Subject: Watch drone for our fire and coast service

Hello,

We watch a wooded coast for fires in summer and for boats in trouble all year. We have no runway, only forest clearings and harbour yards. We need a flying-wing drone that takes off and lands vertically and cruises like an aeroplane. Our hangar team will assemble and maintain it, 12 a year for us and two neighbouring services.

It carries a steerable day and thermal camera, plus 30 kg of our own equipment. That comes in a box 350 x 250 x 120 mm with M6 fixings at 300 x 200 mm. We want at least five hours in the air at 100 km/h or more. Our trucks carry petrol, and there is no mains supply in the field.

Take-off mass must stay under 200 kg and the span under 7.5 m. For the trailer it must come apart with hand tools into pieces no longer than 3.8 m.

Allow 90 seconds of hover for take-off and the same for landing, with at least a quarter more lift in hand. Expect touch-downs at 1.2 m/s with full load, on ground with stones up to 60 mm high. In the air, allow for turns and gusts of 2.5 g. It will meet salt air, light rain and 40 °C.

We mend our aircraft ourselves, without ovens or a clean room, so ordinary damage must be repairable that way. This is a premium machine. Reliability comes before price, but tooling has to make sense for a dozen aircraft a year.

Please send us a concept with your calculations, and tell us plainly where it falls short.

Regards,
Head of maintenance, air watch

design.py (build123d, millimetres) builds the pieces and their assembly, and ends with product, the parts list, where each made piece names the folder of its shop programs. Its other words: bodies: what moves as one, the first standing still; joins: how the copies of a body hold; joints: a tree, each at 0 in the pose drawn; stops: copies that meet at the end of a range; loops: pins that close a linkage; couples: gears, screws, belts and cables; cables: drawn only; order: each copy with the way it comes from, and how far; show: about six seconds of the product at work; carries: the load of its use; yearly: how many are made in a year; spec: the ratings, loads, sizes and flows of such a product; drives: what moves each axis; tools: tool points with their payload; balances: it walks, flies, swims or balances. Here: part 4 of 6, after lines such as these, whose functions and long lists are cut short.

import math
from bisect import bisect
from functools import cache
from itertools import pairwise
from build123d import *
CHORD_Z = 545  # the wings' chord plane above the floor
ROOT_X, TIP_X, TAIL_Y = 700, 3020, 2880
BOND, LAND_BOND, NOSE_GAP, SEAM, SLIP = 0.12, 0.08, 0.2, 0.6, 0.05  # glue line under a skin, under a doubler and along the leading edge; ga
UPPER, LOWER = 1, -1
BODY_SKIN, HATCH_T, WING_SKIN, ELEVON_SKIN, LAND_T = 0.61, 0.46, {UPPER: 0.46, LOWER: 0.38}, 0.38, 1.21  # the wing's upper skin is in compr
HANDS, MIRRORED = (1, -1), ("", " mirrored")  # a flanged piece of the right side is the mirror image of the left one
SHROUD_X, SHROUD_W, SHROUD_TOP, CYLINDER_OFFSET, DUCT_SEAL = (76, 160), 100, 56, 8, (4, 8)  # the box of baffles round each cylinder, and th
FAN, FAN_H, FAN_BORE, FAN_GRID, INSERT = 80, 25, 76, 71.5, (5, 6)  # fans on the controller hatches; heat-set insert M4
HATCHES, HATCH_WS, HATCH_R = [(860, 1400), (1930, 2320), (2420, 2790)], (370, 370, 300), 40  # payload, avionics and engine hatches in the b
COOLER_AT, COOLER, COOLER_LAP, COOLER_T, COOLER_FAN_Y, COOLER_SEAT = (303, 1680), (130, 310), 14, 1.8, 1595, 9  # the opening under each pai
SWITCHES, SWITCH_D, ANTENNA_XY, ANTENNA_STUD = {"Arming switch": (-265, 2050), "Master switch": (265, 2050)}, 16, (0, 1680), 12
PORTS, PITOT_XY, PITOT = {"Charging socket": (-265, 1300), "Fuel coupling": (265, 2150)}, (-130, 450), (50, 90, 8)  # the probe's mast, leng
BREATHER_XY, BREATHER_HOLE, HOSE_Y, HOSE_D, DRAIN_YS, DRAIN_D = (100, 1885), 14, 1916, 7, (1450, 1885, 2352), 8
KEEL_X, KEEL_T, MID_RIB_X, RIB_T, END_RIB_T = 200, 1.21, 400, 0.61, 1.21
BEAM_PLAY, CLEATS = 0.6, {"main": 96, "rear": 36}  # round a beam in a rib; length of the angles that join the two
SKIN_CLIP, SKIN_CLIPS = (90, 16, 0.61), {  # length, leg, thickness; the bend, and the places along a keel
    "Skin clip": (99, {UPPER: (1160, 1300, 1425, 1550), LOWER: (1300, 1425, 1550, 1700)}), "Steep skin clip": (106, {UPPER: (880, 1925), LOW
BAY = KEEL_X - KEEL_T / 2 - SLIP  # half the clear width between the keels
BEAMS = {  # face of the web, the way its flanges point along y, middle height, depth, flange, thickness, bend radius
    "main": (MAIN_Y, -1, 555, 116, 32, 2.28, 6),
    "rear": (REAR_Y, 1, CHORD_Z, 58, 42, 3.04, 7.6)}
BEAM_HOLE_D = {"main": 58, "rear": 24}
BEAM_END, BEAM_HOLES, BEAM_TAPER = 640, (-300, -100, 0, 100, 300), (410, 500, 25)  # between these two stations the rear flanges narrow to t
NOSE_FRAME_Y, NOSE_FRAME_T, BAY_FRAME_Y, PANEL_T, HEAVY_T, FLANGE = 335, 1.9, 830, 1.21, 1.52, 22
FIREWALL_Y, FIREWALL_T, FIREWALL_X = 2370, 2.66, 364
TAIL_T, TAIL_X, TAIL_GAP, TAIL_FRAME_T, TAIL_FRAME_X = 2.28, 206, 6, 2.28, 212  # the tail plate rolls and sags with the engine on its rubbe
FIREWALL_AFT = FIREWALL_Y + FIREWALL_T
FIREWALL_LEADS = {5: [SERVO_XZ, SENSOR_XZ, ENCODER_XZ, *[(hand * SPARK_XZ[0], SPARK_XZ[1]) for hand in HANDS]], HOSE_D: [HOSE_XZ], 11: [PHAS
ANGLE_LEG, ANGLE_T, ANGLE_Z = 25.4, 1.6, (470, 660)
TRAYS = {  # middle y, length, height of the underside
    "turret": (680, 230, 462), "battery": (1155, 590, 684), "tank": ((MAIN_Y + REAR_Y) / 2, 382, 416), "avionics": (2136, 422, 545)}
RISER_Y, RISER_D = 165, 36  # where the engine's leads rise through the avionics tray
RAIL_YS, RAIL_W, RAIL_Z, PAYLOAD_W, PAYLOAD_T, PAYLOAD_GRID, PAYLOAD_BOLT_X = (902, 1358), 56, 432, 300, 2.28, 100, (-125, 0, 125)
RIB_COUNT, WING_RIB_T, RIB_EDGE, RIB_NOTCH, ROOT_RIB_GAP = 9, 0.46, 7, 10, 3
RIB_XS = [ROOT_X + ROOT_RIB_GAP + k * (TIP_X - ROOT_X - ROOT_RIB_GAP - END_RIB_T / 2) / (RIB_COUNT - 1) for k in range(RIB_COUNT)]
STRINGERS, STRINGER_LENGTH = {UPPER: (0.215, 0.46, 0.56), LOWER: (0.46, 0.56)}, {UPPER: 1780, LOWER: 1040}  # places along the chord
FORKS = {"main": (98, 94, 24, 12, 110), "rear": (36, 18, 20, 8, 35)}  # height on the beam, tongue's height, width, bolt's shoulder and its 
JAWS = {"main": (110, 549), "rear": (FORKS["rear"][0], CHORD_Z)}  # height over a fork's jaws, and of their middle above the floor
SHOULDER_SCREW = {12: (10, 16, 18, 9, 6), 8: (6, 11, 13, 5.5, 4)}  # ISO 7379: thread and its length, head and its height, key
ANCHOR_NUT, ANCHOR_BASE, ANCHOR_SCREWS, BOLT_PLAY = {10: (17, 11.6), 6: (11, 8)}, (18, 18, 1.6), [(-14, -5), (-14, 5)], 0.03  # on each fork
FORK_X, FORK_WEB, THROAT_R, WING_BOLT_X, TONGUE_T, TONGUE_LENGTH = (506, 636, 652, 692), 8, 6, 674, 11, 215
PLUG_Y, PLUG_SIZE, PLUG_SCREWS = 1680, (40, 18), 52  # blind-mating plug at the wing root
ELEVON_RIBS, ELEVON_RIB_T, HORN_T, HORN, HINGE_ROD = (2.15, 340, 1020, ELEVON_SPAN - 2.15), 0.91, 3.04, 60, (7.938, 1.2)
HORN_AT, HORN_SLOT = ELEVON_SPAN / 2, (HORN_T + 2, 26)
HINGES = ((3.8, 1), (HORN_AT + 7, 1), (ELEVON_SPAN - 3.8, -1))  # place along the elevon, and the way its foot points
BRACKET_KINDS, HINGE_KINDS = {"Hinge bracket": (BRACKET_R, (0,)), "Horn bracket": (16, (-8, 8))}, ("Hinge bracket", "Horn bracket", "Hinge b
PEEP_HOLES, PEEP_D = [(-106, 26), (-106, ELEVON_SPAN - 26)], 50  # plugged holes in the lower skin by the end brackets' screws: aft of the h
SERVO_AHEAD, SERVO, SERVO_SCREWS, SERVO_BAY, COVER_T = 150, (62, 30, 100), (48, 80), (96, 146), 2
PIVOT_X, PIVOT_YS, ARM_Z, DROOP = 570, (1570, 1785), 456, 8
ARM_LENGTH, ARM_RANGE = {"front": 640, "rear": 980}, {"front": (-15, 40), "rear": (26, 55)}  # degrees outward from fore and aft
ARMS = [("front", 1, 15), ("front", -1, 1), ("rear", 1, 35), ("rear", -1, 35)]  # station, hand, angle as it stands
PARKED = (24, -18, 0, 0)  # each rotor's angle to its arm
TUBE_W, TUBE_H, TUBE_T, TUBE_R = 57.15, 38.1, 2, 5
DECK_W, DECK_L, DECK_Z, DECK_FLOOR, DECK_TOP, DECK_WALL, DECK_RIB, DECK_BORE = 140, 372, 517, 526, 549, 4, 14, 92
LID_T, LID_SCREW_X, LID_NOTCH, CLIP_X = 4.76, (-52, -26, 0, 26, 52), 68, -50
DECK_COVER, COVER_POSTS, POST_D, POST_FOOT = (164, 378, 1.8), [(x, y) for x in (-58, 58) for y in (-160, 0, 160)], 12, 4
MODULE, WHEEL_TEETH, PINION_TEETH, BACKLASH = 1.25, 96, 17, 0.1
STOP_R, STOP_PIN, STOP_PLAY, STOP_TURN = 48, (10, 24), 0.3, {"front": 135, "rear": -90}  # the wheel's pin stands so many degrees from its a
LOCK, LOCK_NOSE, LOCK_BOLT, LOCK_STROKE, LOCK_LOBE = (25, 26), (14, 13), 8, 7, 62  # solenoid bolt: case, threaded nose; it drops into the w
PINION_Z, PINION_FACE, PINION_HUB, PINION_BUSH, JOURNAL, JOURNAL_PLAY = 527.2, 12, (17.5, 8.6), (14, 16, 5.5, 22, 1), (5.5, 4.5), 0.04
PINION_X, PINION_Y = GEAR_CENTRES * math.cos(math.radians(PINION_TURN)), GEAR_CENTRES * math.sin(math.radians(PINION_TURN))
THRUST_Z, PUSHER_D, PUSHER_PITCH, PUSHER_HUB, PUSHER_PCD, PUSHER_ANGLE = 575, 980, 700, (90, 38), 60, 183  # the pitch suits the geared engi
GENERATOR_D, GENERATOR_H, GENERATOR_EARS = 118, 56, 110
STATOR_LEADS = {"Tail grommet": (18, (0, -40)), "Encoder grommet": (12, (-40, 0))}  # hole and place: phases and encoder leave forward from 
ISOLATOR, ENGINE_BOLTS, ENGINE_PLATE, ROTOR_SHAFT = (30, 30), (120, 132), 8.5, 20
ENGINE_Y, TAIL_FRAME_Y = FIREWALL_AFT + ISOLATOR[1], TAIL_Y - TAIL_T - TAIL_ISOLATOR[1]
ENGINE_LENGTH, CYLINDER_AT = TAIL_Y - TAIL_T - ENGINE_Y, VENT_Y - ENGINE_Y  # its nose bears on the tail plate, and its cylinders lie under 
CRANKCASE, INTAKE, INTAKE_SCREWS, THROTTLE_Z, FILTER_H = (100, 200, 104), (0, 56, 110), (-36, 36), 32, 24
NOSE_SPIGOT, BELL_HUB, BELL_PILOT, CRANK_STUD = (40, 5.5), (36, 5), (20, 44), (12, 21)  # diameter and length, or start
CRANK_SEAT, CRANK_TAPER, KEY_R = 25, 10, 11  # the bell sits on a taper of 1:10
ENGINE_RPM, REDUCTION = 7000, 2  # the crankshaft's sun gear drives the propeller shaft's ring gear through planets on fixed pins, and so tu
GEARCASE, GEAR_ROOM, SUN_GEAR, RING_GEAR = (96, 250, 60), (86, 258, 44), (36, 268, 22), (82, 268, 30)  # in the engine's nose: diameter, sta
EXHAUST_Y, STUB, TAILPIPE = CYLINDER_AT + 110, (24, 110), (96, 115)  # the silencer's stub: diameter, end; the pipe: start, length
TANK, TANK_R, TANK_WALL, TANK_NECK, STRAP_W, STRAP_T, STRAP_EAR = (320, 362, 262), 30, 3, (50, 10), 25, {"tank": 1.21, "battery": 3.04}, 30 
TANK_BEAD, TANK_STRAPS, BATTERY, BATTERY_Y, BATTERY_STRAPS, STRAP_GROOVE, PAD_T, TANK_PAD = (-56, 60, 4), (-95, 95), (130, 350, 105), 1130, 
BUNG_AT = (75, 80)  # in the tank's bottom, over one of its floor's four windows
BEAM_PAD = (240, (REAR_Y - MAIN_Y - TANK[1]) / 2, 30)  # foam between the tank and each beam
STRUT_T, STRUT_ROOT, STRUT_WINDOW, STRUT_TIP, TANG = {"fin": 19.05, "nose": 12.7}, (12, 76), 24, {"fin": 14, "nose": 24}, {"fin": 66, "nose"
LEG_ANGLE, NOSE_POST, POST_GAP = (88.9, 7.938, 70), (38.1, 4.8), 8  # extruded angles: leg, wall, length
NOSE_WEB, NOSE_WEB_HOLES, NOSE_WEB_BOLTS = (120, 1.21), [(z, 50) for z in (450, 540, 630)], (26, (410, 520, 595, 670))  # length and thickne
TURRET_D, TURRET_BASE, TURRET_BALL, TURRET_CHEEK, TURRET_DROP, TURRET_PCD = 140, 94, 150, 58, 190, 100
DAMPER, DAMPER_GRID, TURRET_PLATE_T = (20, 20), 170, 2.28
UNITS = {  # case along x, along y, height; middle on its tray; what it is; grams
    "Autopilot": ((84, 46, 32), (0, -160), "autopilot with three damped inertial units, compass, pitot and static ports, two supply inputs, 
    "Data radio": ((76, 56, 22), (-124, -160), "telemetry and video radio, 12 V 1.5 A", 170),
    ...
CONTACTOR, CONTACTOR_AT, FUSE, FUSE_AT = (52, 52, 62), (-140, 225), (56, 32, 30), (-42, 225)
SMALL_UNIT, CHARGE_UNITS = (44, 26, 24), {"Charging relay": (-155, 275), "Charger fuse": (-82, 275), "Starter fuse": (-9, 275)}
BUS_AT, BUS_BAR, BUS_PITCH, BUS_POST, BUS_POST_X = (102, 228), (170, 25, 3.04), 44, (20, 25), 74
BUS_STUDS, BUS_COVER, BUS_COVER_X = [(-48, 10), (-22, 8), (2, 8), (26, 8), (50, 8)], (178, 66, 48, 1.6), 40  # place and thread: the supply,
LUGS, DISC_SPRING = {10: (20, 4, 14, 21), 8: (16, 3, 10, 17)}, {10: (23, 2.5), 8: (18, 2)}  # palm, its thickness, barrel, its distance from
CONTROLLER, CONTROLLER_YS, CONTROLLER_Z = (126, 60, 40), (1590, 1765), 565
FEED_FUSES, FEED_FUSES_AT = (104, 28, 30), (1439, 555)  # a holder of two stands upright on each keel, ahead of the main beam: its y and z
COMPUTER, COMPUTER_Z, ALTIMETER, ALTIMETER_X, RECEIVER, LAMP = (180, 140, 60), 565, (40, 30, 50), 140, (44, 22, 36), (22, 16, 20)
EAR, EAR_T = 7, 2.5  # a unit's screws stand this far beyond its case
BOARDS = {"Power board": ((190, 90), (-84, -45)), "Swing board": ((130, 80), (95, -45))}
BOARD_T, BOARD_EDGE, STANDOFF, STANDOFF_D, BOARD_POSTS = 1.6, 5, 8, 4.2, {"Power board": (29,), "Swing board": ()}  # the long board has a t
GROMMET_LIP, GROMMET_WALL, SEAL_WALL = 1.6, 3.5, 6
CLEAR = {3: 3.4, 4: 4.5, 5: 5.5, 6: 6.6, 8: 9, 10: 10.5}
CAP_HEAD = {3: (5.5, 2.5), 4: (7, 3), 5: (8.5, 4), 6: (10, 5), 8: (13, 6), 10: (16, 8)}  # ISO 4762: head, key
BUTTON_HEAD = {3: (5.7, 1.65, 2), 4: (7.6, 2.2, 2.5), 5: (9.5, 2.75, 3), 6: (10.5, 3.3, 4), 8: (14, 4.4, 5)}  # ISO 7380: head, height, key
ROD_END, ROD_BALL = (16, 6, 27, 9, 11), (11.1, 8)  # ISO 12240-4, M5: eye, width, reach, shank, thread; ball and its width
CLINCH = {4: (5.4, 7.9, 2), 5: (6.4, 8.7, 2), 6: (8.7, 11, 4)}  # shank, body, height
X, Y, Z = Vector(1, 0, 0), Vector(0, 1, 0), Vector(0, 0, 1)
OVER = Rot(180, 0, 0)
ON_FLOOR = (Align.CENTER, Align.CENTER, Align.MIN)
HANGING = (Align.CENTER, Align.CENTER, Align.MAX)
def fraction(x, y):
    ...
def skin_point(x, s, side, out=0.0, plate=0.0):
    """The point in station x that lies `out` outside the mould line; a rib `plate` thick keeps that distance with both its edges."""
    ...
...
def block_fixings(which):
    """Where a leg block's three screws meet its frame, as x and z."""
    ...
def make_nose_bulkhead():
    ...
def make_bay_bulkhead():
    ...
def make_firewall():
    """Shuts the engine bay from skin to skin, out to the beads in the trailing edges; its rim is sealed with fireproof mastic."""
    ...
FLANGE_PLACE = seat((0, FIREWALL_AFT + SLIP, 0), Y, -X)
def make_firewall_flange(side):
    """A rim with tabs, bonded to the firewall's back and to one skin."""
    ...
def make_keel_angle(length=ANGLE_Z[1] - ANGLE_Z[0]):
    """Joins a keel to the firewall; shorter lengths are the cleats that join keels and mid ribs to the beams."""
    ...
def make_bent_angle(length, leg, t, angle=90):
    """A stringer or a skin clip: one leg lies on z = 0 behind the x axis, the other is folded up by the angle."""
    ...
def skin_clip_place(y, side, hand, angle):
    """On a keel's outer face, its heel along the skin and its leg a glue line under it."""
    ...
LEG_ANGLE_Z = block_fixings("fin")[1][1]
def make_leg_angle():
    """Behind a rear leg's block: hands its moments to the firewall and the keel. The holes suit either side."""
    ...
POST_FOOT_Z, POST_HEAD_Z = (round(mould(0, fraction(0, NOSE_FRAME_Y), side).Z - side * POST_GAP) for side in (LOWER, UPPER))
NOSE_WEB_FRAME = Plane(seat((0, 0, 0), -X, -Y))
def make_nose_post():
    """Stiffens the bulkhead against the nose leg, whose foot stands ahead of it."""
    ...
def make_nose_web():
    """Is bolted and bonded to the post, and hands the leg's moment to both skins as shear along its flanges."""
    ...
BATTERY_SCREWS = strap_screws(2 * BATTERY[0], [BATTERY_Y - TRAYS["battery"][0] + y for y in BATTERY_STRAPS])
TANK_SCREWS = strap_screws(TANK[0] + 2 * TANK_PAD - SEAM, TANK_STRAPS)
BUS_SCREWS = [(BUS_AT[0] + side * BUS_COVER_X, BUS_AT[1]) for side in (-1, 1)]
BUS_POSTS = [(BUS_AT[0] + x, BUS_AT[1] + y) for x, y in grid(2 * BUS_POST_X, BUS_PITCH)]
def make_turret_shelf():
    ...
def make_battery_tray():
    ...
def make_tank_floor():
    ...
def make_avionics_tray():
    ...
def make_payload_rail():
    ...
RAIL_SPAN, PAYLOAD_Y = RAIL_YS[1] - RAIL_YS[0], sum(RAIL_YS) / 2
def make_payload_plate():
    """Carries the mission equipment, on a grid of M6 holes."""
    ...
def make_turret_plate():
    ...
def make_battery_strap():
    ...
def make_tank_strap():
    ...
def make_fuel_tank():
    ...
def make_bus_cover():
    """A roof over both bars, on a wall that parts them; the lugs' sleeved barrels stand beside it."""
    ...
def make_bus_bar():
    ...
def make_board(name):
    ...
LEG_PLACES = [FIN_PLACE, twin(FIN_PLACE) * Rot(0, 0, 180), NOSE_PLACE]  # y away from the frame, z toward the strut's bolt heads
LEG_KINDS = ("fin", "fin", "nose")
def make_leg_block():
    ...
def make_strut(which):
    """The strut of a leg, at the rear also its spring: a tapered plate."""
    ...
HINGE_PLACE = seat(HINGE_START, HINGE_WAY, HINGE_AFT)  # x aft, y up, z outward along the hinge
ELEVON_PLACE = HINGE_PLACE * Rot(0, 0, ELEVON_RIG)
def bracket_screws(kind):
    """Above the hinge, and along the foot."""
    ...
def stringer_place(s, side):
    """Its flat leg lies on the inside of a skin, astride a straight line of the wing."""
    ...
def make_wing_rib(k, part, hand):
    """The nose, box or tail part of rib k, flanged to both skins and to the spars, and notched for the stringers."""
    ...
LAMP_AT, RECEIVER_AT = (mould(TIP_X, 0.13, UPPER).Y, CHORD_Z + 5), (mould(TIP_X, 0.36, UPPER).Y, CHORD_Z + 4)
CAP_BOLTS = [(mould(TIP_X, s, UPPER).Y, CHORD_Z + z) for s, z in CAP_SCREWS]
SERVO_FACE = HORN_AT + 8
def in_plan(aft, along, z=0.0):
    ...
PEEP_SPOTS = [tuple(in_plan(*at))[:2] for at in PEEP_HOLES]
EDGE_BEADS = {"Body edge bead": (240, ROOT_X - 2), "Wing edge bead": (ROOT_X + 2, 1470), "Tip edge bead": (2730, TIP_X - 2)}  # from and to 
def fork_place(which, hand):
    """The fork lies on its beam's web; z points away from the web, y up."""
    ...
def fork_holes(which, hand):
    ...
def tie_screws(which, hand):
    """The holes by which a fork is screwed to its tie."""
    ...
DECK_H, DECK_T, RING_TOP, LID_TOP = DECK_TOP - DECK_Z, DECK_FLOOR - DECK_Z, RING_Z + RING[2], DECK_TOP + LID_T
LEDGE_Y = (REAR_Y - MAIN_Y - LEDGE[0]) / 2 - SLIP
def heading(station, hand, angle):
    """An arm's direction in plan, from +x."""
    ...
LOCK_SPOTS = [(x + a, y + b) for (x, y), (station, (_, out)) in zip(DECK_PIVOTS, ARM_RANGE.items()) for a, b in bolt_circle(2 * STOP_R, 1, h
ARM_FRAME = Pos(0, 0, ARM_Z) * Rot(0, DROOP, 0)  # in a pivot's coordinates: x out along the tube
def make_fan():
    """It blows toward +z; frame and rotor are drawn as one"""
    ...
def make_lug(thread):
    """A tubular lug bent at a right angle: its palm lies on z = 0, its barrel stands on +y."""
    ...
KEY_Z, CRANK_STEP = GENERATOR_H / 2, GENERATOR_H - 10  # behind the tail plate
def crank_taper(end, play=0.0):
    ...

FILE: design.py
def make_engine():
    """An air-cooled flat twin with its baffles and silencer; y runs aft from its mounting face. Its long nose holds the planetary reducer, and the bearing that takes the thrust."""
    (width, length, height), (case_d, case_y, case_length) = CRANKCASE, GEARCASE
    with BuildPart() as engine:
        with BuildSketch(Plane.XZ):
            RectangleRounded(ENGINE_BOLTS[0] + 26, ENGINE_BOLTS[1] + 26, 13)
            with Locations(grid(*ENGINE_BOLTS)):
                Circle(CLEAR[8] / 2, mode=Mode.SUBTRACT)
        extrude(amount=-ENGINE_PLATE)
        with BuildSketch(Plane.XZ):
            RectangleRounded(width, height, 26)
        extrude(amount=-length)
        add([Solid.make_cone(45, 24, 90, Plane(origin=Y * length, z_dir=Y)), rod(Y * length, Y, 48, ENGINE_LENGTH - length), rod(Y * ENGINE_LENGTH, Y, *NOSE_SPIGOT)])
        add([rod(Y * case_y, Y, case_d, case_length), Solid.make_cone(case_d / 2, 24, 30, Plane(origin=Y * (case_y + case_length), z_dir=Y))])
        with BuildSketch(Plane.XZ.offset(-ENGINE_LENGTH)):
            for turn in (45, -45):
                SlotCenterToCenter(GENERATOR_EARS * math.sqrt(2), 22, rotation=turn)
            with Locations(grid(GENERATOR_EARS, GENERATOR_EARS)):
                Circle(6 / 2, mode=Mode.SUBTRACT)
        extrude(amount=14)
        for hand in HANDS:
            y = CYLINDER_AT + hand * CYLINDER_OFFSET
            add([rod((hand * 40, y, 0), X * hand, 68, 126), rod((hand * 160, y, 0), X * hand, 20, 24)])
            add([rod((hand * (72 + 12 * k), y, 0), X * hand, 98, 3) for k in range(8)])
            add(rod((hand * 74, y + 10, -16), Vector(0, 95 - hand * CYLINDER_OFFSET, -50), 26, math.hypot(95 - hand * CYLINDER_OFFSET, 50)))
            with Locations([(hand * (SHROUD_X[1] - 67.5), y + side * SHROUD_W / 2, SHROUD_TOP) for side in (-1, 1)]):
                Box(136, 1, 96, align=HANGING)  # the baffles keep the rising air between the fins
            with Locations([(hand * x, y, SHROUD_TOP) for x in SHROUD_X]):
                Box(1, SHROUD_W, SHROUD_TOP, align=HANGING)
        add([rod((-95, EXHAUST_Y, -66), X, 56, 190), rod((0, EXHAUST_Y, -75), -Z, STUB[0], STUB[1] - 75)])
        add([rod((0, 20, 0), Y, CRANK_SEAT + 0.06, TAIL_Y), rod(Y * GEAR_ROOM[1], Y, GEAR_ROOM[0], GEAR_ROOM[2]), rod((0, INTAKE[2], height / 2), -Z, 34, 20)], mode=Mode.SUBTRACT)
        add([rod((0, INTAKE[2] + y, height / 2), -Z, 6, 14) for y in INTAKE_SCREWS], mode=Mode.SUBTRACT)
    return engine.part


def make_crankshaft():
    """z = 0 at the engine's mounting face. It ends in the reducer's sun gear; teeth, planets and damper are inside the engine"""
    d, start, length = SUN_GEAR
    with BuildPart() as crank:
        add([rod(Z * 20.1, Z, CRANK_SEAT, start - 20), rod(Z * start, Z, d, length)])
    return crank.part


def make_propeller_shaft():
    """z = 0 at the tail plate's back; it begins with the reducer's ring gear. The nut draws the generator's bell onto its taper, which then carries 240 N m; the key only times it."""
    start = ENGINE_Y + RING_GEAR[1] - TAIL_Y
    with BuildPart() as shaft:
        add([rod(Z * start, Z, RING_GEAR[0], RING_GEAR[2]), rod(Z * start, Z, CRANK_SEAT, BELL_HUB[1] - start), crank_taper(CRANK_STEP),
             rod((0, 0, 0), Z, CRANK_STUD[0], GENERATOR_H + BELL_PILOT[1] + CRANK_STUD[1])])
        add(rod(Z * start, Z, REDUCTION * SUN_GEAR[0], SUN_GEAR[2] + 1), mode=Mode.SUBTRACT)
        with Locations((KEY_R, 0, KEY_Z)):
            Box(6, 6, 22, mode=Mode.SUBTRACT)
    return shaft.part


def make_tailpipe():
    """Takes the exhaust out through the air outlet."""
    with BuildPart() as pipe:
        Cylinder(STUB[0] / 2 + 0.8, TAILPIPE[1], align=HANGING)
        Cylinder(STUB[0] / 2 + 2, 12, align=HANGING)
        with Locations((STUB[0] / 2 + 4, 0, -6)):
            Box(8, 20, 10)  # the band's screw
        Cylinder(STUB[0] / 2, TAILPIPE[1], align=HANGING, mode=Mode.SUBTRACT)
    return pipe.part


def make_key():
    with BuildPart() as key:
        Box(6, 6, 22)
    return key.part


def make_duct_seal():
    """Drawn as it is squeezed between the baffles and the duct."""
    width, height = DUCT_SEAL
    with BuildPart() as seal:
        with BuildSketch():
            RectangleRounded(SHROUD_X[1] - SHROUD_X[0] + width, SHROUD_W + width, width)
            Rectangle(SHROUD_X[1] - SHROUD_X[0] - width, SHROUD_W - width, mode=Mode.SUBTRACT)
        extrude(amount=height)
    return seal.part


def make_throttle_body():
    with BuildPart() as body:
        with BuildSketch():
            SlotCenterToCenter(INTAKE_SCREWS[1] * 2, 18, rotation=90)
            with Locations([(0, y) for y in INTAKE_SCREWS]):
                Circle(CLEAR[6] / 2, mode=Mode.SUBTRACT)
        extrude(amount=6)
        Cylinder(23, INTAKE[1], align=ON_FLOOR)
        add(rod(Z * INTAKE[1], Z, 58, FILTER_H))  # air filter
        with Locations((34, 0, THROTTLE_Z)):
            Box(30, 40, 40)  # servo
        add([rod((0, 0, 0), Z, 34, INTAKE[1] + FILTER_H - 6), rod((-21, 0, THROTTLE_Z), X, 6.06, 56)], mode=Mode.SUBTRACT)
    return body.part


def make_butterfly():
    with BuildPart() as butterfly:
        Cylinder(16.6, 1.2)
        add(rod((-20.9, 0, 0), X, 6, 55.8))
    return butterfly.part


def make_buffer(size, thread):
    d, height = size
    with BuildPart() as buffer:
        Cylinder(d / 2, height, align=ON_FLOOR)
        add([rod((0, 0, 0), Z, thread, thread), rod(Z * height, -Z, thread, thread)], mode=Mode.SUBTRACT)
    return buffer.part


def make_turret_base():
    with BuildPart() as base:
        Cylinder(TURRET_D / 2, TURRET_BASE, align=HANGING)
        add([rod(Z * -TURRET_BASE, Z, 70.1, 40)] + [rod((x, y, 0), -Z, 5, 12) for x, y in bolt_circle(TURRET_PCD, 4, 45)], mode=Mode.SUBTRACT)
    return base.part


def make_turret_yoke():
    with BuildPart() as yoke:
        with Locations((0, 0, -TURRET_DROP)):
            Sphere(TURRET_BALL / 2 + 6)
        add(rod(Z * (-TURRET_BASE - 0.5), -Z, TURRET_D, TURRET_DROP - TURRET_BASE - 0.5))
        add(rod((-TURRET_CHEEK - 0.5, 0, -TURRET_DROP), X, TURRET_BALL + 14, 2 * TURRET_CHEEK + 1), mode=Mode.SUBTRACT)
        add(rod(Z * (-TURRET_BASE - 1), Z, 70, 40.9))
        add(rod((-TURRET_CHEEK - 12, 0, -TURRET_DROP), X, 30.1, 2 * TURRET_CHEEK + 24), mode=Mode.SUBTRACT)
    return yoke.part


def make_turret_ball():
    with BuildPart() as ball:
        Sphere(TURRET_BALL / 2)
        Box(2 * TURRET_CHEEK, TURRET_BALL, TURRET_BALL, mode=Mode.INTERSECT)
        add(rod((-TURRET_CHEEK - 11.9, 0, 0), X, 30, 2 * TURRET_CHEEK + 23.8))
        add([rod((x, -54, z), -Y, d, 30) for x, z, d in ((-20, 6, 44), (25, 12, 32), (14, -24, 18))], mode=Mode.SUBTRACT)  # day camera, thermal camera, rangefinder
    return ball.part


def make_unit(size, fins=False):
    """A boxed electrical unit with an ear at each end and its socket on top."""
    length, width, height = size
    with BuildPart() as unit:
        with BuildSketch():
            RectangleRounded(length + 4 * EAR - 2, min(width, 24), 3)
            with Locations(unit_screws(size)):
                Circle(CLEAR[4] / 2, mode=Mode.SUBTRACT)
        extrude(amount=EAR_T)
        with BuildSketch():
            RectangleRounded(length, width, 3)
        extrude(amount=height - 5)
        with Locations((0, 0, height - 5)):
            Box(length / 3, width / 3, 5, align=ON_FLOOR)
            if fins:
                with GridLocations(0, width / 7, 1, 7):
                    Box(length - 8, 2, 4, align=ON_FLOOR)
    return unit.part


def make_controller():
    """A speed controller: a heat sink on its case, with a fan at each end of it and the terminals between them."""
    length, width, height = CONTROLLER
    case = make_unit((length, width, 20))
    with BuildPart() as controller:
        add(case)
        Box(length / 3, width / 3, height, align=ON_FLOOR)
        with GridLocations(0, width / 7, 1, 7):
            Box(length - 4, 1.5, height - 10, align=ON_FLOOR)
        with BuildSketch(Plane.XY.offset(height - 10)):
            with GridLocations(length - 42, 0, 2, 1):
                RectangleRounded(40, 40, 3)
                Circle(19, mode=Mode.SUBTRACT)
                Circle(10)
        extrude(amount=10)
    return controller.part


def make_tank_pad():
    """Foam of 8, drawn as the strap squeezes it; it takes up the moulding's scatter and its swelling."""
    width, _, height = TANK
    with BuildPart() as pad:
        with BuildSketch(Plane.XZ):
            with Locations((0, height / 2)):
                RectangleRounded(width + 2 * TANK_PAD, height + 2 * TANK_PAD, TANK_R + TANK_PAD)
                RectangleRounded(width, height, TANK_R, mode=Mode.SUBTRACT)
            Rectangle(2 * width, 2 * (TANK_R + 10), mode=Mode.SUBTRACT)
        extrude(amount=STRAP_W / 2, both=True)
    return pad.part


def make_beam_pad():
    """Foam of 10, drawn as the tank squeezes it."""
    with BuildPart() as pad:
        Box(*BEAM_PAD)
    return pad.part


def make_battery():
    with BuildPart() as pack:
        Box(*BATTERY[:2], BATTERY[2] - STRAP_GROOVE, align=HANGING)
        fillet(pack.edges().filter_by(Axis.Y), 4)
        with BuildSketch(Plane.XY.offset(-BATTERY[2])):
            Rectangle(BATTERY[0] - 8, BATTERY[1])
            with Locations([(0, y) for y in BATTERY_STRAPS]):
                Rectangle(BATTERY[0], STRAP_W + 0.4, mode=Mode.SUBTRACT)
        extrude(amount=STRAP_GROOVE)
        with Locations((0, BATTERY[1] / 2, -BATTERY[2] / 2)):
            Box(44, 24, 20)  # keyed power socket
    return pack.part


def make_battery_pad():
    """Foam of 6, drawn as the strap squeezes it."""
    with BuildPart() as pad:
        Box(2 * BATTERY[0] - 10, STRAP_W, PAD_T, align=HANGING)
    return pad.part


def make_grommet(name):
    (hole, t, _), wall = GROMMETS[name], SEAL_WALL if name in FIREWALL_GROMMETS else GROMMET_WALL
    with BuildPart() as grommet:
        with Locations((0, 0, -GROMMET_LIP)):
            Cylinder(hole / 2 + GROMMET_LIP, t + 2 * GROMMET_LIP, align=ON_FLOOR)
            Cylinder(hole / 2 - wall, t + 2 * GROMMET_LIP, align=ON_FLOOR, mode=Mode.SUBTRACT)
        fillet(grommet.edges().filter_by(GeomType.CIRCLE), 1.5)
        with BuildSketch():
            Circle(hole)
            Circle(hole / 2, mode=Mode.SUBTRACT)
        extrude(amount=t, mode=Mode.SUBTRACT)
    return grommet.part


def make_peep_plug():
    """A blind grommet: a thin membrane outside, a lip inside."""
    t = WING_SKIN[LOWER]
    with BuildPart() as plug:
        add([rod(Z * t, Z, PEEP_D + 6, 1.2), rod((0, 0, 0), Z, PEEP_D - 0.2, t), rod((0, 0, 0), -Z, PEEP_D + 3, GROMMET_LIP)])
        add(rod(Z * t, -Z, PEEP_D - 2 * GROMMET_WALL, 4), mode=Mode.SUBTRACT)
    return plug.part


def make_tank_bung():
    """Carries the outlet, the breather's standpipe and the level probe, and is drawn out downward through its hand hole. Its sleeve of 4 is spread 0.6 into the tank's wall, and bulges behind it."""
    with BuildPart() as bung:
        Cylinder(TANK_NECK[0] / 2 + 7, 5, align=ON_FLOOR)
        Cylinder(TANK_NECK[0] / 2 + 0.6, TANK_NECK[1], align=HANGING)
        add(rod(Z * -TANK_WALL, -Z, TANK_NECK[0] + 4, TANK_NECK[1] - TANK_WALL))
        add([rod((x, y, 4), Z, 5, 14) for x, y in bolt_circle(30, 3, 90)] + [rod((0, 15, -1), -Z, 8, TANK[2] - 10), rod((0, -12, -1), -Z, 12, TANK[2] - 20)])
    return bung.part


def make_key_switch():
    with BuildPart() as switch:
        Cylinder(SWITCH_D / 2 + 2, 3, align=ON_FLOOR)
        Cylinder(SWITCH_D / 2, 30, align=HANGING)
        Box(3, 16, 22, align=ON_FLOOR)
    return switch.part


def make_port():
    """A panel socket or a fuel coupling, with its cap on."""
    with BuildPart() as port:
        Cylinder(SWITCH_D / 2 + 3, 12, align=ON_FLOOR)
        chamfer(port.edges().sort_by(Axis.Z)[-1], 2)
        Cylinder(SWITCH_D / 2, 30, align=HANGING)
    return port.part


def make_pitot():
    """A pitot-static probe on its mast; it points along x."""
    mast, length, d = PITOT
    with BuildPart() as probe:
        Cylinder(ANTENNA_STUD / 2 + 4, 3, align=ON_FLOOR)
        Cylinder(ANTENNA_STUD / 2, 14, align=HANGING)
        Cylinder(d / 2 + 1, mast + d, align=ON_FLOOR)
        add([rod(Z * mast, X, d, length - 10), Solid.make_cone(d / 2, 2, 10, Plane(origin=(length - 10, 0, mast), z_dir=X))])
        add([rod((length, 0, mast), -X, 2, 20), rod((length - 45, -d, mast), Y, 1, 2 * d)], mode=Mode.SUBTRACT)
    return probe.part


def make_antenna():
    with BuildPart() as antenna:
        Cylinder(ANTENNA_STUD / 2 + 4, 4, align=ON_FLOOR)
        Cylinder(ANTENNA_STUD / 2, 14, align=HANGING)
        add(Solid.make_cone(7, 4, 76))
    return antenna.part


PLUG_REACH = ROOT_RIB_GAP + RIB_T / 2


def make_root_plug(male):
    with BuildPart() as plug:
        Box(PLUG_SCREWS + 10, PLUG_SIZE[1] + 4, 6, align=HANGING)
        with Locations((0, 0, PLUG_REACH)):
            Box(*PLUG_SIZE, 26, align=HANGING)
            Box(*((31.8, 9.8, 16) if male else (32, 10, 16.4)), mode=Mode.ADD if male else Mode.SUBTRACT)
        if male:
            chamfer(plug.edges().group_by(Axis.Z)[-1], 2)  # it leads in the socket's insert, which floats by 1.5
        with GridLocations(PLUG_SCREWS, 0, 2, 1):
            Cylinder(1.5, 6, align=HANGING, mode=Mode.SUBTRACT)
    return plug.part


def make_servo():
    """Its output is on the z axis, at z = 0."""
    with BuildPart() as servo:
        Box(*SERVO, align=ON_FLOOR)
        fillet(servo.edges().filter_by(Axis.Z), 1.5)
        add([rod((0, 0, 0), Z, 12.06, 20)] + [rod((a, -SERVO[1] / 2, SERVO[2] / 2 + b), Y, 4, SERVO[1]) for a, b in grid(*SERVO_SCREWS)], mode=Mode.SUBTRACT)
    return servo.part


def make_servo_arm():
    back = SERVO_FACE - HORN_AT
    with BuildPart() as arm:
        with BuildSketch(Plane.XY.offset(-back)):
            Circle(12)
            with Locations((HORN / 2, 0)):
                SlotCenterToCenter(HORN, 14)
            with Locations((HORN, 0)):
                Circle(2.55, mode=Mode.SUBTRACT)
        extrude(amount=HORN_T / 2, both=True)
        add(rod(Z * -back, Z, 12, back + 19.9))
    return arm.part


def make_rod_end():
    eye, width, reach, shank, thread = ROD_END
    with BuildPart() as body:
        Cylinder(eye / 2, width)
        add(rod(X * 6.8, X, shank, reach - 6.8))
        add(rod(X * reach, -X, 5, thread), mode=Mode.SUBTRACT)
        Sphere(ROD_BALL[0] / 2 + 0.03, mode=Mode.SUBTRACT)
        with Locations((0, 0, 4 + width / 2), (0, 0, -4 - width / 2)):
            Box(2 * eye, eye, 8, mode=Mode.SUBTRACT)
    return body.part

def make_rod_ball():
    with BuildPart() as ball:
        Sphere(ROD_BALL[0] / 2)
        Box(ROD_BALL[0], ROD_BALL[0], ROD_BALL[1], mode=Mode.INTERSECT)
        Cylinder(2.5, ROD_BALL[1], mode=Mode.SUBTRACT)
    return ball.part


def make_bush(size):
    bore, d, length, rim, rim_t = size
    with BuildPart() as bush:
        Cylinder(rim / 2, rim_t, align=HANGING)
        Cylinder(d / 2, length - rim_t, align=ON_FLOOR)
        Cylinder(bore / 2, 2 * length, mode=Mode.SUBTRACT)
    return bush.part


# ================================================================ Standard parts
@cache
def make_screw(standard, d, length):
    head, height, key = (CAP_HEAD[d][0], d, CAP_HEAD[d][1]) if standard == "ISO4762" else BUTTON_HEAD[d]
    with BuildPart() as screw:
        if standard == "ISO4762":
            Cylinder(head / 2, height, align=ON_FLOOR)
        else:
            Cone(head / 2, 0.7 * key, height, align=ON_FLOOR)
        Cylinder(d / 2, length, align=HANGING)
        with BuildSketch(Plane.XY.offset(height)):
            RegularPolygon(key / 2, 6, major_radius=False)
        extrude(amount=-0.6 * height, mode=Mode.SUBTRACT)
    return screw.part


def make_wing_bolt(which):
    *_, d, length = FORKS[which]
    thread, thread_length, head, height, key = SHOULDER_SCREW[d]
    with BuildPart() as bolt:
        Cylinder(head / 2, height, align=ON_FLOOR)
        Cylinder((d - 0.03) / 2, length, align=HANGING)
        chamfer(bolt.edges().sort_by(Axis.Z)[0], 0.5)
        Cylinder(thread / 2, length + thread_length, align=HANGING)
        with BuildSketch(Plane.XY.offset(height)):
            RegularPolygon(key / 2, 6, major_radius=False)
        extrude(amount=-0.6 * height, mode=Mode.SUBTRACT)
    return bolt.part


def make_anchor_nut(which):
    d = SHOULDER_SCREW[FORKS[which][3]][0]
    (barrel, height), (reach, width, t) = ANCHOR_NUT[d], ANCHOR_BASE
    with BuildPart() as nut:
        with BuildSketch():
            with Locations(((width / 2 - reach) / 2, 0)):
                RectangleRounded(reach + width / 2, width, 3)
            with Locations(ANCHOR_SCREWS):
                Circle(CLEAR[3] / 2, mode=Mode.SUBTRACT)
        extrude(amount=t)
        Cylinder(barrel / 2, height, align=ON_FLOOR)
        Cylinder(d / 2, height, align=ON_FLOOR, mode=Mode.SUBTRACT)
        Cylinder(d / 2 + 0.3, t, align=ON_FLOOR, mode=Mode.SUBTRACT)
    return nut.part


def cap(d, length):
    return make_screw("ISO4762", d, length)


def button(d, length):
    return make_screw("ISO7380", d, length)


@cache
def make_nut(d, flats, height):
    with BuildPart() as nut:
        with BuildSketch():
            RegularPolygon(flats / 2, 6, major_radius=False)
            Circle(d / 2, mode=Mode.SUBTRACT)
        extrude(amount=height)
    return nut.part


@cache
def make_clinch_nut(d):
    shank, body, height = CLINCH[d]
    with BuildPart() as nut:
        Cylinder(body / 2, height, align=ON_FLOOR)
        Cylinder(shank / 2, 0.9, align=HANGING)
        Cylinder(d / 2, 4 * height, mode=Mode.SUBTRACT)
    return nut.part


@cache
def make_sleeve(outside, bore, top, bottom):
    """An insert, a stand-off, a set screw, a dowel or a threaded rod."""
    with BuildPart() as sleeve:
        add(rod(Z * bottom, Z, outside, top - bottom))
        if bore:
            add(rod(Z * bottom, Z, bore, top - bottom), mode=Mode.SUBTRACT)
    return sleeve.part


# ================================================================ Where the copies stand
def spots(places, points, z=0.0, turn=Location()):
    return [place * Pos(x, y, z) * turn for place in places for x, y in points]


TRAY = {name: Pos(0, y, z) for name, (y, _, z) in TRAYS.items()}
RAILS = [Pos(0, y, RAIL_Z) for y in RAIL_YS]
PAYLOAD_PLACE = Pos(0, PAYLOAD_Y, RAIL_Z - PAYLOAD_T)
FIREWALL_PLACE, TAIL_PLACE, THRUST_LINE = frame_place(FIREWALL_AFT), frame_place(TAIL_Y), seat((0, 0, THRUST_Z), Y, X)
HATCH_SPOTS = [p for k in range(len(HATCHES)) for p in hatch_screws(k)]
UNIT_PLACES = [  # name, place, case, the sheet it is screwed to, that sheet's thickness
    *[(name, TRAY["avionics"] * Pos(*at) * OVER, size, "Avionics tray-1", PANEL_T) for name, (size, at, *_) in UNITS.items()],
    ("Contactor", TRAY["battery"] * Pos(*CONTACTOR_AT) * OVER, CONTACTOR, "Battery tray-1", HEAVY_T),
    ("Main fuse", TRAY["battery"] * Pos(*FUSE_AT) * OVER, FUSE, "Battery tray-1", HEAVY_T),
    *[(name, TRAY["battery"] * Pos(*at) * OVER, SMALL_UNIT, "Battery tray-1", HEAVY_T) for name, at in CHARGE_UNITS.items()],
    ("Altimeter", TRAY["turret"] * Pos(ALTIMETER_X, 0) * Rot(0, 0, 90) * OVER, ALTIMETER, "Turret shelf-1", PANEL_T),
    ("Mission computer", seat((0, BAY_FRAME_Y, COMPUTER_Z), Y, X), COMPUTER, "Bay bulkhead-1", PANEL_T),
    *[("Speed controller", seat((hand * (KEEL_X + KEEL_T / 2), y, CONTROLLER_Z), X * hand, Y), CONTROLLER, f"Keel-{k + 1}", KEEL_T) for k, hand in enumerate(HANDS) for y in CONTROLLER_YS],
    *[("Feed fuse block", seat((hand * (KEEL_X + KEEL_T / 2), *FEED_FUSES_AT), X * hand, Z), FEED_FUSES, f"Keel-{k + 1}", KEEL_T) for k, hand in enumerate(HANDS)],
    *[(name, seat((hand * TIP_X, *at), X * hand, Y), size, f"Tip rib{MIRRORED[k]}-1", END_RIB_T)
      for k, hand in enumerate(HANDS) for name, at, size in (("Navigation lamp", LAMP_AT, LAMP), ("Satellite receiver", RECEIVER_AT, RECEIVER))]]


def units(name):
    return [place for unit, place, *_ in UNIT_PLACES if unit == name]


BUS_PLACE = TRAY["battery"] * Pos(*BUS_AT) * OVER
BARS = {pole: BUS_PLACE * Pos(0, -pole * BUS_PITCH / 2, BUS_POST[1]) for pole in (1, -1)}
LUG_PLACES = {d: [bar * Pos(x, 0, BUS_BAR[2]) * Rot(0, 0, 90 + 90 * pole) for pole, bar in BARS.items() for x, thread in BUS_STUDS if thread == d] for d in LUGS}
FANS = both(COOLER_FAN)
COOLER_SPOTS = [(hand * x, y) for hand in HANDS for x, y in COOLER_SCREWS]
CLEAT_PLACES = {which: [Pos(hand * (x - t / 2), y, z - CLEATS[which] / 2) * Rot(0, 0, {(1, 1): 180, (1, -1): 90, (-1, 1): 270, (-1, -1): 0}[hand, way]) for x, t in ((KEEL_X, KEEL_T), (MID_RIB_X, RIB_T)) for hand in HANDS]
                for which, (y, way, z, *_) in BEAMS.items()}
CLIP_SPOTS = {name: [(y, side, hand) for hand in HANDS for side, ys in rows.items() for y in ys] for name, (_, rows) in SKIN_CLIPS.items()}
PITOT_SEAT = Plane(on_belly(*PITOT_XY, BODY_SKIN + 0.05))
PITOT_PLACE = seat(PITOT_SEAT.origin, PITOT_SEAT.z_dir, X.cross(PITOT_SEAT.z_dir) * -1)
BOARD_PLACE = {name: TRAY["avionics"] * Pos(*at, PANEL_T - STANDOFF) * OVER for name, (_, at) in BOARDS.items()}
BOARD_SCREWS = [p for name in BOARDS for p in board_screws(name)]
TANK_PLACE = TRAY["tank"] * Pos(0, 0, PANEL_T)
BUNG_PLACE = TANK_PLACE * Pos(*BUNG_AT) * OVER
TURRET_PLACE = TRAY["turret"] * Pos(0, 0, PANEL_T + DAMPER[1])
SWITCH_NUT, ANTENNA_NUT, LOCK_NUT = (SWITCH_D, 19, 3), (ANTENNA_STUD, 15, 3), (LOCK_NOSE[0], 17, 4)

DECKS = [Pos(hand * PIVOT_X, DECK_Y, DECK_Z) * Rot(0, 0, 90 - 90 * hand) for hand in HANDS]
LEDGES = [Pos(hand * PIVOT_X, DECK_Y + side * LEDGE_Y, DECK_FLOOR) for hand in HANDS for side in (-1, 1)]
LIDS = [Pos(PIVOT_X, DECK_Y, DECK_TOP), Pos(-PIVOT_X, DECK_Y, LID_TOP) * Rot(0, 180, 0)]
HEADINGS = [heading(*arm) for arm in ARMS]
PIVOT_AT = [Vector(hand * PIVOT_X, PIVOT_YS[station == "rear"], 0) for station, hand, _ in ARMS]
PIVOTS = [Pos(at) * Rot(0, 0, turn) for at, turn in zip(PIVOT_AT, HEADINGS)]
WHEELS = [pivot * Pos(0, 0, RING_TOP) * Rot(0, 0, hand * STOP_TURN[station]) for pivot, (station, hand, _) in zip(PIVOTS, ARMS)]
PINION_AT = [at + Vector(-hand * PINION_X, PINION_Y if station == "front" else -PINION_Y) for at, (station, hand, _) in zip(PIVOT_AT, ARMS)]
BEARINGS_TO_PINION = [math.degrees(math.atan2((b - a).Y, (b - a).X)) for a, b in zip(PIVOT_AT, PINION_AT)]
PINIONS = [Pos(at + Z * PINION_Z) * Rot(0, 0, toward + 180 + 180 / PINION_TEETH - (turn - toward) * WHEEL_TEETH / PINION_TEETH) for at, toward, turn in zip(PINION_AT, BEARINGS_TO_PINION, HEADINGS)]
GEAR_MOTORS = [Pos(at + Z * LID_TOP) * Rot(0, 0, 90 - 90 * hand) for at, (_, hand, _) in zip(PINION_AT, ARMS)]
CLIPS = [Pos(at + Vector(hand * CLIP_X, 0, LID_TOP)) * Rot(0, 0, 90 if station == "front" else -90) for at, (station, hand, _) in zip(PIVOT_AT, ARMS)]
LOCKS = [Pos(hand * (PIVOT_X + x), DECK_Y + y, LID_TOP) for x, y in LOCK_SPOTS for hand in HANDS]
ARM_PLACES = [pivot * ARM_FRAME for pivot in PIVOTS]
MOUNTS = [arm * Pos(ARM_LENGTH[station], 0, 0) * Rot(0, 0, 180) for arm, (station, *_) in zip(ARM_PLACES, ARMS)]
MOTORS = [mount * Pos(0, 0, -TUBE_H / 2) * OVER for mount in MOUNTS]
BELLS = [motor * Rot(0, 0, angle) for motor, angle in zip(MOTORS, PARKED)]
SPINS = (-1, 1, 1, -1)  # neighbours turn opposite ways, and each rotor's reaction yaws the aircraft the same way as the lean of its thrust

ENGINE_PLACE = Pos(0, ENGINE_Y, THRUST_Z)
THROTTLE_PLACE = ENGINE_PLACE * Pos(0, INTAKE[2], CRANKCASE[2] / 2)
GENERATOR_PLACE = THRUST_LINE * Pos(0, 0, TAIL_Y)
SHAFT_LINE = THRUST_LINE * Rot(0, 0, -PUSHER_ANGLE)
BELL_PLACE, TAIL_FRAME_PLACE = SHAFT_LINE * Pos(0, 0, TAIL_Y), frame_place(TAIL_FRAME_Y)
PUSHER_PLACE = SHAFT_LINE * Pos(0, 0, TAIL_Y + GENERATOR_H)


def on_hinge(aft, up, along, z=Z, x=X):
    """A place on each wing, from the left hinge's coordinates; up stays up."""
    return both(HINGE_PLACE * seat((aft, up, along), z, x))


def on_elevon(along=0.0, way=1):
    return both(ELEVON_PLACE * seat((0, 0, along), Z * way, X))


def under_wing(points, height):
    return both(*[seat(in_plan(*p, height(*p)), -Z, X) for p in points])


def insert_seat(aft, along):
    p = in_plan(aft, along)
    return skin_point(p.X, fraction(p.X, p.Y), LOWER, -COVER_T - 0.6).Z


LINK_AT = HORN_AT - HORN_T / 2 - ROD_BALL[1] / 2
LINK_ENDS = [(-SERVO_AHEAD, X), (0, -X)]
ROD_LENGTH = SERVO_AHEAD - 2 * (ROD_END[2] - ROD_END[4] + 1)


def per_wing(rows):
    """Places listed pair by pair, sorted into the left wing's and then the right wing's."""
    return [row[k] for k in (0, 1) for row in rows]


BRACKETS = per_wing([on_hinge(0, 0, along, Z * way) for along, way in HINGES])
BRACKET_SEATS = {kind: [place * Pos(0, y, z) for place, its in zip(BRACKETS, HINGE_KINDS * 2) if its == kind for y, z in bracket_screws(kind)] for kind in BRACKET_KINDS}
STRINGER_PLACES = {side: per_wing([(place := stringer_place(s, side), twin(place) * Rot(0, 0, 180)) for s in STRINGERS[side]]) for side in STRINGERS}
PEEP_PLACES = per_wing([both(on_belly(*at, 0)) for at in PEEP_SPOTS])
CAP_SEATS = [seat((hand * TIP_X, *at), X * hand) for hand in HANDS for at in CAP_BOLTS]
WEB_SEATS = [seat((0, NOSE_FRAME_Y + NOSE_WEB_BOLTS[0], z), X) for z in NOSE_WEB_BOLTS[1]]
ANCHORS = {which: [Pos(hand * WING_BOLT_X, fork_y(which), middle + height / 2) * Rot(0, 0, 90 - 90 * hand) for hand in HANDS] for which, (height, middle) in JAWS.items()}
FORK_SEATS = {which: [fork_place(which, hand) * Pos(at) for hand in HANDS for at, *_ in fork_holes(which, hand)] for which in FORKS}
TIE_SEATS = [fork_place(which, hand) * Pos(at) for hand in HANDS for which in FORKS for at, *_ in tie_screws(which, hand)]
WING_BOLTS = {which: [seat((hand * WING_BOLT_X, fork_y(which), middle - height / 2), -Z) for hand in HANDS] for which, (height, middle) in JAWS.items()}
ROOT_PLUGS = {side: both(seat((ROOT_X + side * PLUG_REACH, PLUG_Y, CHORD_Z), X * -side, Y)) for side in (-1, 1)}


def on_side(frame, hand):
    """The place of a rib or strip of the left side, or of its mirror image."""
    return both(Location(frame))[hand < 0]


def wing_rib(k, part, hand):
    return on_side(rib_frame(RIB_XS[k], WING_RIB_T), hand) * make_wing_rib(k, part, hand)


FIREWALL_GROMMETS = ("Firewall grommet", "Fuel hose grommet", "Generator lead grommet")
GROMMETS = {  # hole, sheet, places
    **{f"{which.capitalize()} beam grommet": (BEAM_HOLE_D[which], t, [beam_place(which) * Pos(hand * BEAM_HOLES[-1], 0) for hand in HANDS]) for which, (*_, t, _) in BEAMS.items()},
    **{name: (lead + 2 * SEAL_WALL, FIREWALL_T, [FIREWALL_PLACE * Pos(*at) for at in places]) for name, (lead, places) in zip(FIREWALL_GROMMETS, FIREWALL_LEADS.items())},
    "Tray grommet": (RISER_D, PANEL_T, [TRAY["avionics"] * Pos(0, RISER_Y)]),
    "Breather grommet": (BREATHER_HOLE, BODY_SKIN, [on_belly(*BREATHER_XY, 0)]),
    **{name: (hole, TAIL_T, [TAIL_PLACE * Pos(x, THRUST_Z + z)]) for name, (hole, (x, z)) in STATOR_LEADS.items()}}


def each(places, piece):
    return [place * piece for place in places]


def skin_clips(name):
    angle, _ = SKIN_CLIPS[name]
    return each([skin_clip_place(*spot, angle) for spot in CLIP_SPOTS[name]], make_bent_angle(*SKIN_CLIP, angle))


def pair(x, t):
    return [rib_place(hand * x, t) for hand in HANDS]


if __name__ == "__main__":
    assembly = Compound(children=[
        make_body_panel(UPPER, 0),  # Upper body skin-1
        make_body_panel(UPPER, 1),  # Left upper body skin-1
        make_body_panel(UPPER, -1),  # Right upper body skin-1
        make_body_panel(LOWER, 0),  # Lower body skin-1
        make_body_panel(LOWER, 1),  # Left lower body skin-1
        make_body_panel(LOWER, -1),  # Right lower body skin-1
        make_hatch(0),  # Payload hatch-1
        make_hatch(1),  # Avionics hatch-1
        make_hatch(2),  # Engine hatch-1
        make_scoop(),  # Scoop-1
        make_hatch_land(0),  # Payload hatch land-1
        make_hatch_land(1),  # Avionics hatch land-1
        make_hatch_land(2),  # Engine hatch land-1
        *each([on_belly(*p, HATCH_T + 0.02) for p in HATCH_SPOTS], button(4, 6)),  # Hatch screw
        *each([on_belly(*p, -LAND_BOND - LAND_T - 0.02) * OVER for p in HATCH_SPOTS], make_clinch_nut(4)),  # Hatch nut
        make_vent_duct(1),  # Left vent duct-1
        make_vent_duct(-1),  # Right vent duct-1
        *each([Pos(hand * duct_mouth(hand)[0], duct_mouth(hand)[1], THRUST_Z + SHROUD_TOP) for hand in HANDS], make_duct_seal()),  # Duct seal
        make_hand_hole_land("Nose hatch"),  # Nose hatch land-1
        make_hand_hole_land("Tank hatch"),  # Tank hatch land-1
        make_hand_hole_hatch("Nose hatch"),  # Nose hatch-1
        make_hand_hole_hatch("Tank hatch"),  # Tank hatch-1
        *each([on_belly(*p, -LAND_BOND - LAND_T - 0.04) * OVER for p in HAND_HOLE_SPOTS], make_clinch_nut(4)),  # Hand hole nut
        *each([on_belly(*p, BODY_SKIN + SLIP + COOLER_T + 0.03) for p in HAND_HOLE_SPOTS], button(4, 8)),  # Hand hole screw
        on_side(strip_place("body"), 1) * make_nose_strip("body", 1),  # Body nose strip-1
        on_side(strip_place("body"), -1) * make_nose_strip("body", -1),  # Body nose strip mirrored-1
        make_edge_bead(*EDGE_BEADS["Body edge bead"], 1),  # Body edge bead-1
        make_edge_bead(*EDGE_BEADS["Body edge bead"], -1),  # Body edge bead mirrored-1
        make_controller_land(1),  # Left controller land-1
        make_controller_land(-1),  # Right controller land-1
        make_controller_hatch(1),  # Left controller hatch-1
        make_controller_hatch(-1),  # Right controller hatch-1
        *each([on_belly(*p, -LAND_BOND - LAND_T - 0.04) * OVER for p in COOLER_SPOTS], make_clinch_nut(4)),  # Controller hatch nut
        *each([on_belly(*p, BODY_SKIN + SLIP + COOLER_T + 0.03) for p in COOLER_SPOTS], button(4, 8)),  # Controller hatch screw
        *each(FANS, make_fan()),  # Bay fan
        *each(spots(FANS, grid(FAN_GRID, FAN_GRID)), make_sleeve(INSERT[0], 4, 0, -INSERT[1])),  # Fan insert
        *each(spots(FANS, grid(FAN_GRID, FAN_GRID), FAN_H), cap(4, 30)),  # Bay fan screw
        on_belly(*SWITCHES["Arming switch"], BODY_SKIN + 0.03) * make_key_switch(),  # Arming switch-1
        on_belly(*SWITCHES["Master switch"], BODY_SKIN + 0.03) * make_key_switch(),  # Master switch-1
        on_belly(*PORTS["Charging socket"], BODY_SKIN + 0.03) * make_port(),  # Charging socket-1
        on_belly(*PORTS["Fuel coupling"], BODY_SKIN + 0.03) * make_port(),  # Fuel coupling-1
        *each([on_belly(*at, -0.17) * OVER for at in (SWITCHES | PORTS).values()], make_nut(*SWITCH_NUT)),  # Switch nut
        on_belly(*ANTENNA_XY, BODY_SKIN + 0.02) * make_antenna(),  # Antenna-1

        PITOT_PLACE * make_pitot(),  # Pitot probe-1
        *each([on_belly(*at, -0.05) * OVER for at in (ANTENNA_XY, PITOT_XY)], make_nut(*ANTENNA_NUT)),  # Antenna nut
        beam_place("main") * make_beam("main"),  # Main beam-1
        beam_place("rear") * make_beam("rear"),  # Rear beam-1
        *each(pair(KEEL_X, KEEL_T), make_keel()),  # Keel
        on_side(MID_RIB_FRAME, 1) * make_mid_rib(1),  # Mid rib-1
        on_side(MID_RIB_FRAME, -1) * make_mid_rib(-1),  # Mid rib mirrored-1
        on_side(ROOT_RIB_FRAMES[-1], 1) * make_root_rib(-1, 1),  # Body root rib-1
        on_side(ROOT_RIB_FRAMES[-1], -1) * make_root_rib(-1, -1),  # Body root rib mirrored-1
        frame_place(NOSE_FRAME_Y) * make_nose_bulkhead(),  # Nose bulkhead-1
        frame_place(BAY_FRAME_Y) * make_bay_bulkhead(),  # Bay bulkhead-1
        FIREWALL_PLACE * make_firewall(),  # Firewall-1
        FLANGE_PLACE * make_firewall_flange(UPPER),  # Upper firewall flange-1
        FLANGE_PLACE * make_firewall_flange(LOWER),  # Lower firewall flange-1
        *each([Pos(hand * (KEEL_X + KEEL_T / 2), FIREWALL_Y, ANGLE_Z[0]) * Rot(0, 0, 45 * hand - 135) for hand in HANDS], make_keel_angle()),  # Keel angle
        *each(CLEAT_PLACES["main"], make_keel_angle(CLEATS["main"])),  # Main beam cleat
        *each(CLEAT_PLACES["rear"], make_keel_angle(CLEATS["rear"])),  # Rear beam cleat
        *skin_clips("Skin clip"),  # Skin clip
        *skin_clips("Steep skin clip"),  # Steep skin clip
        TRAY["turret"] * make_turret_shelf(),  # Turret shelf-1
        TRAY["battery"] * make_battery_tray(),  # Battery tray-1
        TRAY["tank"] * make_tank_floor(),  # Tank floor-1
        TRAY["avionics"] * make_avionics_tray(),  # Avionics tray-1
        *each(RAILS, make_payload_rail()),  # Payload rail
        *each(spots(RAILS, [(x, 0) for x in PAYLOAD_BOLT_X], HEAVY_T), make_clinch_nut(6)),  # Rail nut
        PAYLOAD_PLACE * make_payload_plate(),  # Payload plate-1
        *each(spots(RAILS, [(x, 0) for x in PAYLOAD_BOLT_X], -PAYLOAD_T, OVER), cap(6, 10)),  # Payload screw
        *each(units("Autopilot"), make_unit(UNITS["Autopilot"][0])),  # Autopilot
        *each(units("Data radio"), make_unit(UNITS["Data radio"][0], True)),  # Data radio
        *each(units("Fuel pump"), make_unit(UNITS["Fuel pump"][0])),  # Fuel pump
        *each(units("Generator regulator"), make_unit(UNITS["Generator regulator"][0], True)),  # Generator regulator
        *each(units("Backup battery"), make_unit(UNITS["Backup battery"][0])),  # Backup battery
        *each(units("Engine controller"), make_unit(UNITS["Engine controller"][0])),  # Engine controller
        *each(units("Ignition"), make_unit(UNITS["Ignition"][0])),  # Ignition
        *each(units("Contactor"), make_unit(CONTACTOR)),  # Contactor
        *each(units("Main fuse"), make_unit(FUSE)),  # Main fuse
        *each(units("Charging relay"), make_unit(SMALL_UNIT)),  # Charging relay
        *each(units("Charger fuse"), make_unit(SMALL_UNIT)),  # Charger fuse
        *each(units("Starter fuse"), make_unit(SMALL_UNIT)),  # Starter fuse
        *each(units("Altimeter"), make_unit(ALTIMETER)),  # Altimeter
        *each(units("Mission computer"), make_unit(COMPUTER, True)),  # Mission computer
        *each(units("Speed controller"), make_controller()),  # Speed controller
        *each(units("Feed fuse block"), make_unit(FEED_FUSES)),  # Feed fuse block
        *each(units("Navigation lamp"), make_unit(LAMP)),  # Navigation lamp
        *each(units("Satellite receiver"), make_unit(RECEIVER)),  # Satellite receiver
        *each([p for _, place, size, *_ in UNIT_PLACES for p in spots([place], unit_screws(size), EAR_T)], cap(4, 8)),  # Unit screw
        *each([p for _, place, size, _, t in UNIT_PLACES for p in spots([place], unit_screws(size), -t, OVER)], make_clinch_nut(4)),  # Unit nut
        BOARD_PLACE["Power board"] * make_board("Power board"),  # Power board-1
        BOARD_PLACE["Swing board"] * make_board("Swing board"),  # Swing board-1
        *each(spots([TRAY["avionics"]], BOARD_SCREWS, PANEL_T, OVER), make_sleeve(STANDOFF_D, 3, STANDOFF, 0)),  # Stand-off
        *each(spots([TRAY["avionics"]], BOARD_SCREWS, PANEL_T - STANDOFF - BOARD_T, OVER), cap(3, 6)),  # Board screw
        *each(spots([TRAY["battery"]], BUS_POSTS, 0, OVER), make_buffer(BUS_POST, 6)),  # Bus insulator
        *each(spots([TRAY["battery"]], BUS_POSTS, HEAVY_T), button(6, 6)),  # Insulator screw
        *each(BARS.values(), make_bus_bar()),  # Bus bar
        *each(spots(BARS.values(), [(side * BUS_POST_X, 0) for side in (-1, 1)], BUS_BAR[2]), button(6, 8)),  # Bus screw
        *each(LUG_PLACES[10], make_lug(10)),  # Supply lug
        *each(spots(LUG_PLACES[10], [(0, 0)], LUGS[10][1]), make_sleeve(DISC_SPRING[10][0], CLEAR[10], DISC_SPRING[10][1], 0)),  # Supply washer
        *each(spots(LUG_PLACES[10], [(0, 0)], LUGS[10][1] + DISC_SPRING[10][1]), cap(10, 20)),  # Supply bolt
        *each(spots(LUG_PLACES[10], [(0, 0)], -BUS_BAR[2], OVER), make_nut(10, 16, 8.4)),  # Supply nut
        *each(LUG_PLACES[8], make_lug(8)),  # Feed lug
        *each(spots(LUG_PLACES[8], [(0, 0)], LUGS[8][1]), make_sleeve(DISC_SPRING[8][0], CLEAR[8], DISC_SPRING[8][1], 0)),  # Feed washer
        *each(spots(LUG_PLACES[8], [(0, 0)], LUGS[8][1] + DISC_SPRING[8][1]), cap(8, 16)),  # Feed bolt
        *each(spots(LUG_PLACES[8], [(0, 0)], -BUS_BAR[2], OVER), make_nut(8, 13, 6.8)),  # Feed nut
        BUS_PLACE * make_bus_cover(),  # Bus cover-1
        *each(spots([TRAY["battery"]], BUS_SCREWS, -POST_FOOT, OVER), cap(4, 8)),  # Bus cover screw
        *each(spots([TRAY["battery"]], BUS_SCREWS, HEAVY_T), make_clinch_nut(4)),  # Bus cover nut
        *each([Pos(0, BATTERY_Y + y, TRAYS["battery"][2]) for y in BATTERY_STRAPS], make_battery_pad()),  # Battery pad
        *each([Pos(hand * BATTERY[0] / 2, BATTERY_Y, TRAYS["battery"][2] - PAD_T) for hand in HANDS], make_battery()),  # Lift battery
        *each([Pos(0, BATTERY_Y + y, TRAYS["battery"][2]) * OVER for y in BATTERY_STRAPS], make_battery_strap()),  # Battery strap
        TANK_PLACE * make_fuel_tank(),  # Fuel tank-1
        BUNG_PLACE * make_tank_bung(),  # Tank bung-1
        *each([TANK_PLACE * Pos(0, y) for y in TANK_STRAPS], make_tank_pad()),  # Tank pad
        *each([Pos(0, y - way * BEAM_PAD[1] / 2, z) for y, way, z, *_ in BEAMS.values()], make_beam_pad()),  # Beam pad
        *each([TANK_PLACE * Pos(0, y) for y in TANK_STRAPS], make_tank_strap()),  # Tank strap
        *each(spots([TRAY["battery"]], BATTERY_SCREWS, -STRAP_T["battery"], OVER) + spots([TANK_PLACE], TANK_SCREWS, STRAP_T["tank"]), cap(5, 8)),  # Strap screw
        *each(spots([TRAY["battery"]], BATTERY_SCREWS, HEAVY_T) + spots([TRAY["tank"]], TANK_SCREWS, 0, OVER), make_clinch_nut(5)),  # Strap nut
        *each(spots([TRAY["turret"]], grid(DAMPER_GRID, DAMPER_GRID), PANEL_T), make_buffer(DAMPER, 6)),  # Turret damper
        *each(spots([TRAY["turret"]], grid(DAMPER_GRID, DAMPER_GRID), 0, OVER), button(6, 6)),  # Lower damper screw
        *each(spots([TURRET_PLACE], grid(DAMPER_GRID, DAMPER_GRID), TURRET_PLATE_T), button(6, 8)),  # Upper damper screw
        TURRET_PLACE * make_turret_plate(),  # Turret plate-1
        TURRET_PLACE * make_turret_base(),  # Turret base-1
        TURRET_PLACE * make_turret_yoke(),  # Turret yoke-1
        TURRET_PLACE * Pos(0, 0, -TURRET_DROP) * make_turret_ball(),  # Turret ball-1
        *each(spots([TURRET_PLACE], bolt_circle(TURRET_PCD, 4, 45), TURRET_PLATE_T), cap(5, 12)),  # Turret screw
        *each([place * Pos(0, 0, -STRUT_T[which] / 2) for place, which in zip(LEG_PLACES, LEG_KINDS)], make_leg_block()),  # Leg block
        *each([seat((hand * BAY, FIREWALL_Y, LEG_ANGLE_Z), Z * hand, X * -hand) for hand in HANDS], make_leg_angle()),  # Leg angle
        *each([seat((hand * x, FIREWALL_Y - LEG_ANGLE[1], z), -Y) for hand in HANDS for x, z in block_fixings("fin")], cap(10, 25)),  # Block screw
        Pos(0, NOSE_FRAME_Y, POST_FOOT_Z) * make_nose_post(),  # Nose post-1
        *each([seat((x, NOSE_FRAME_Y + NOSE_POST[1], z), Y) for x, z in block_fixings("nose")], cap(10, 20)),  # Post screw
        NOSE_WEB_FRAME.location * make_nose_web(),  # Nose web-1
        *each(spots(WEB_SEATS, [(0, 0)], -NOSE_WEB[1], OVER), cap(5, 14)),  # Web screw
        *each(spots(WEB_SEATS, [(0, 0)], NOSE_POST[1]), make_nut(5, 8, 6.2)),  # Web nut
        *each([place * Pos(0, 0, -STRUT_T["fin"] / 2) for place in (FIN_PLACE, twin(FIN_PLACE) * OVER)], make_strut("fin")),  # Rear strut
        NOSE_PLACE * Pos(0, 0, -STRUT_T["nose"] / 2) * make_strut("nose"),  # Nose strut-1
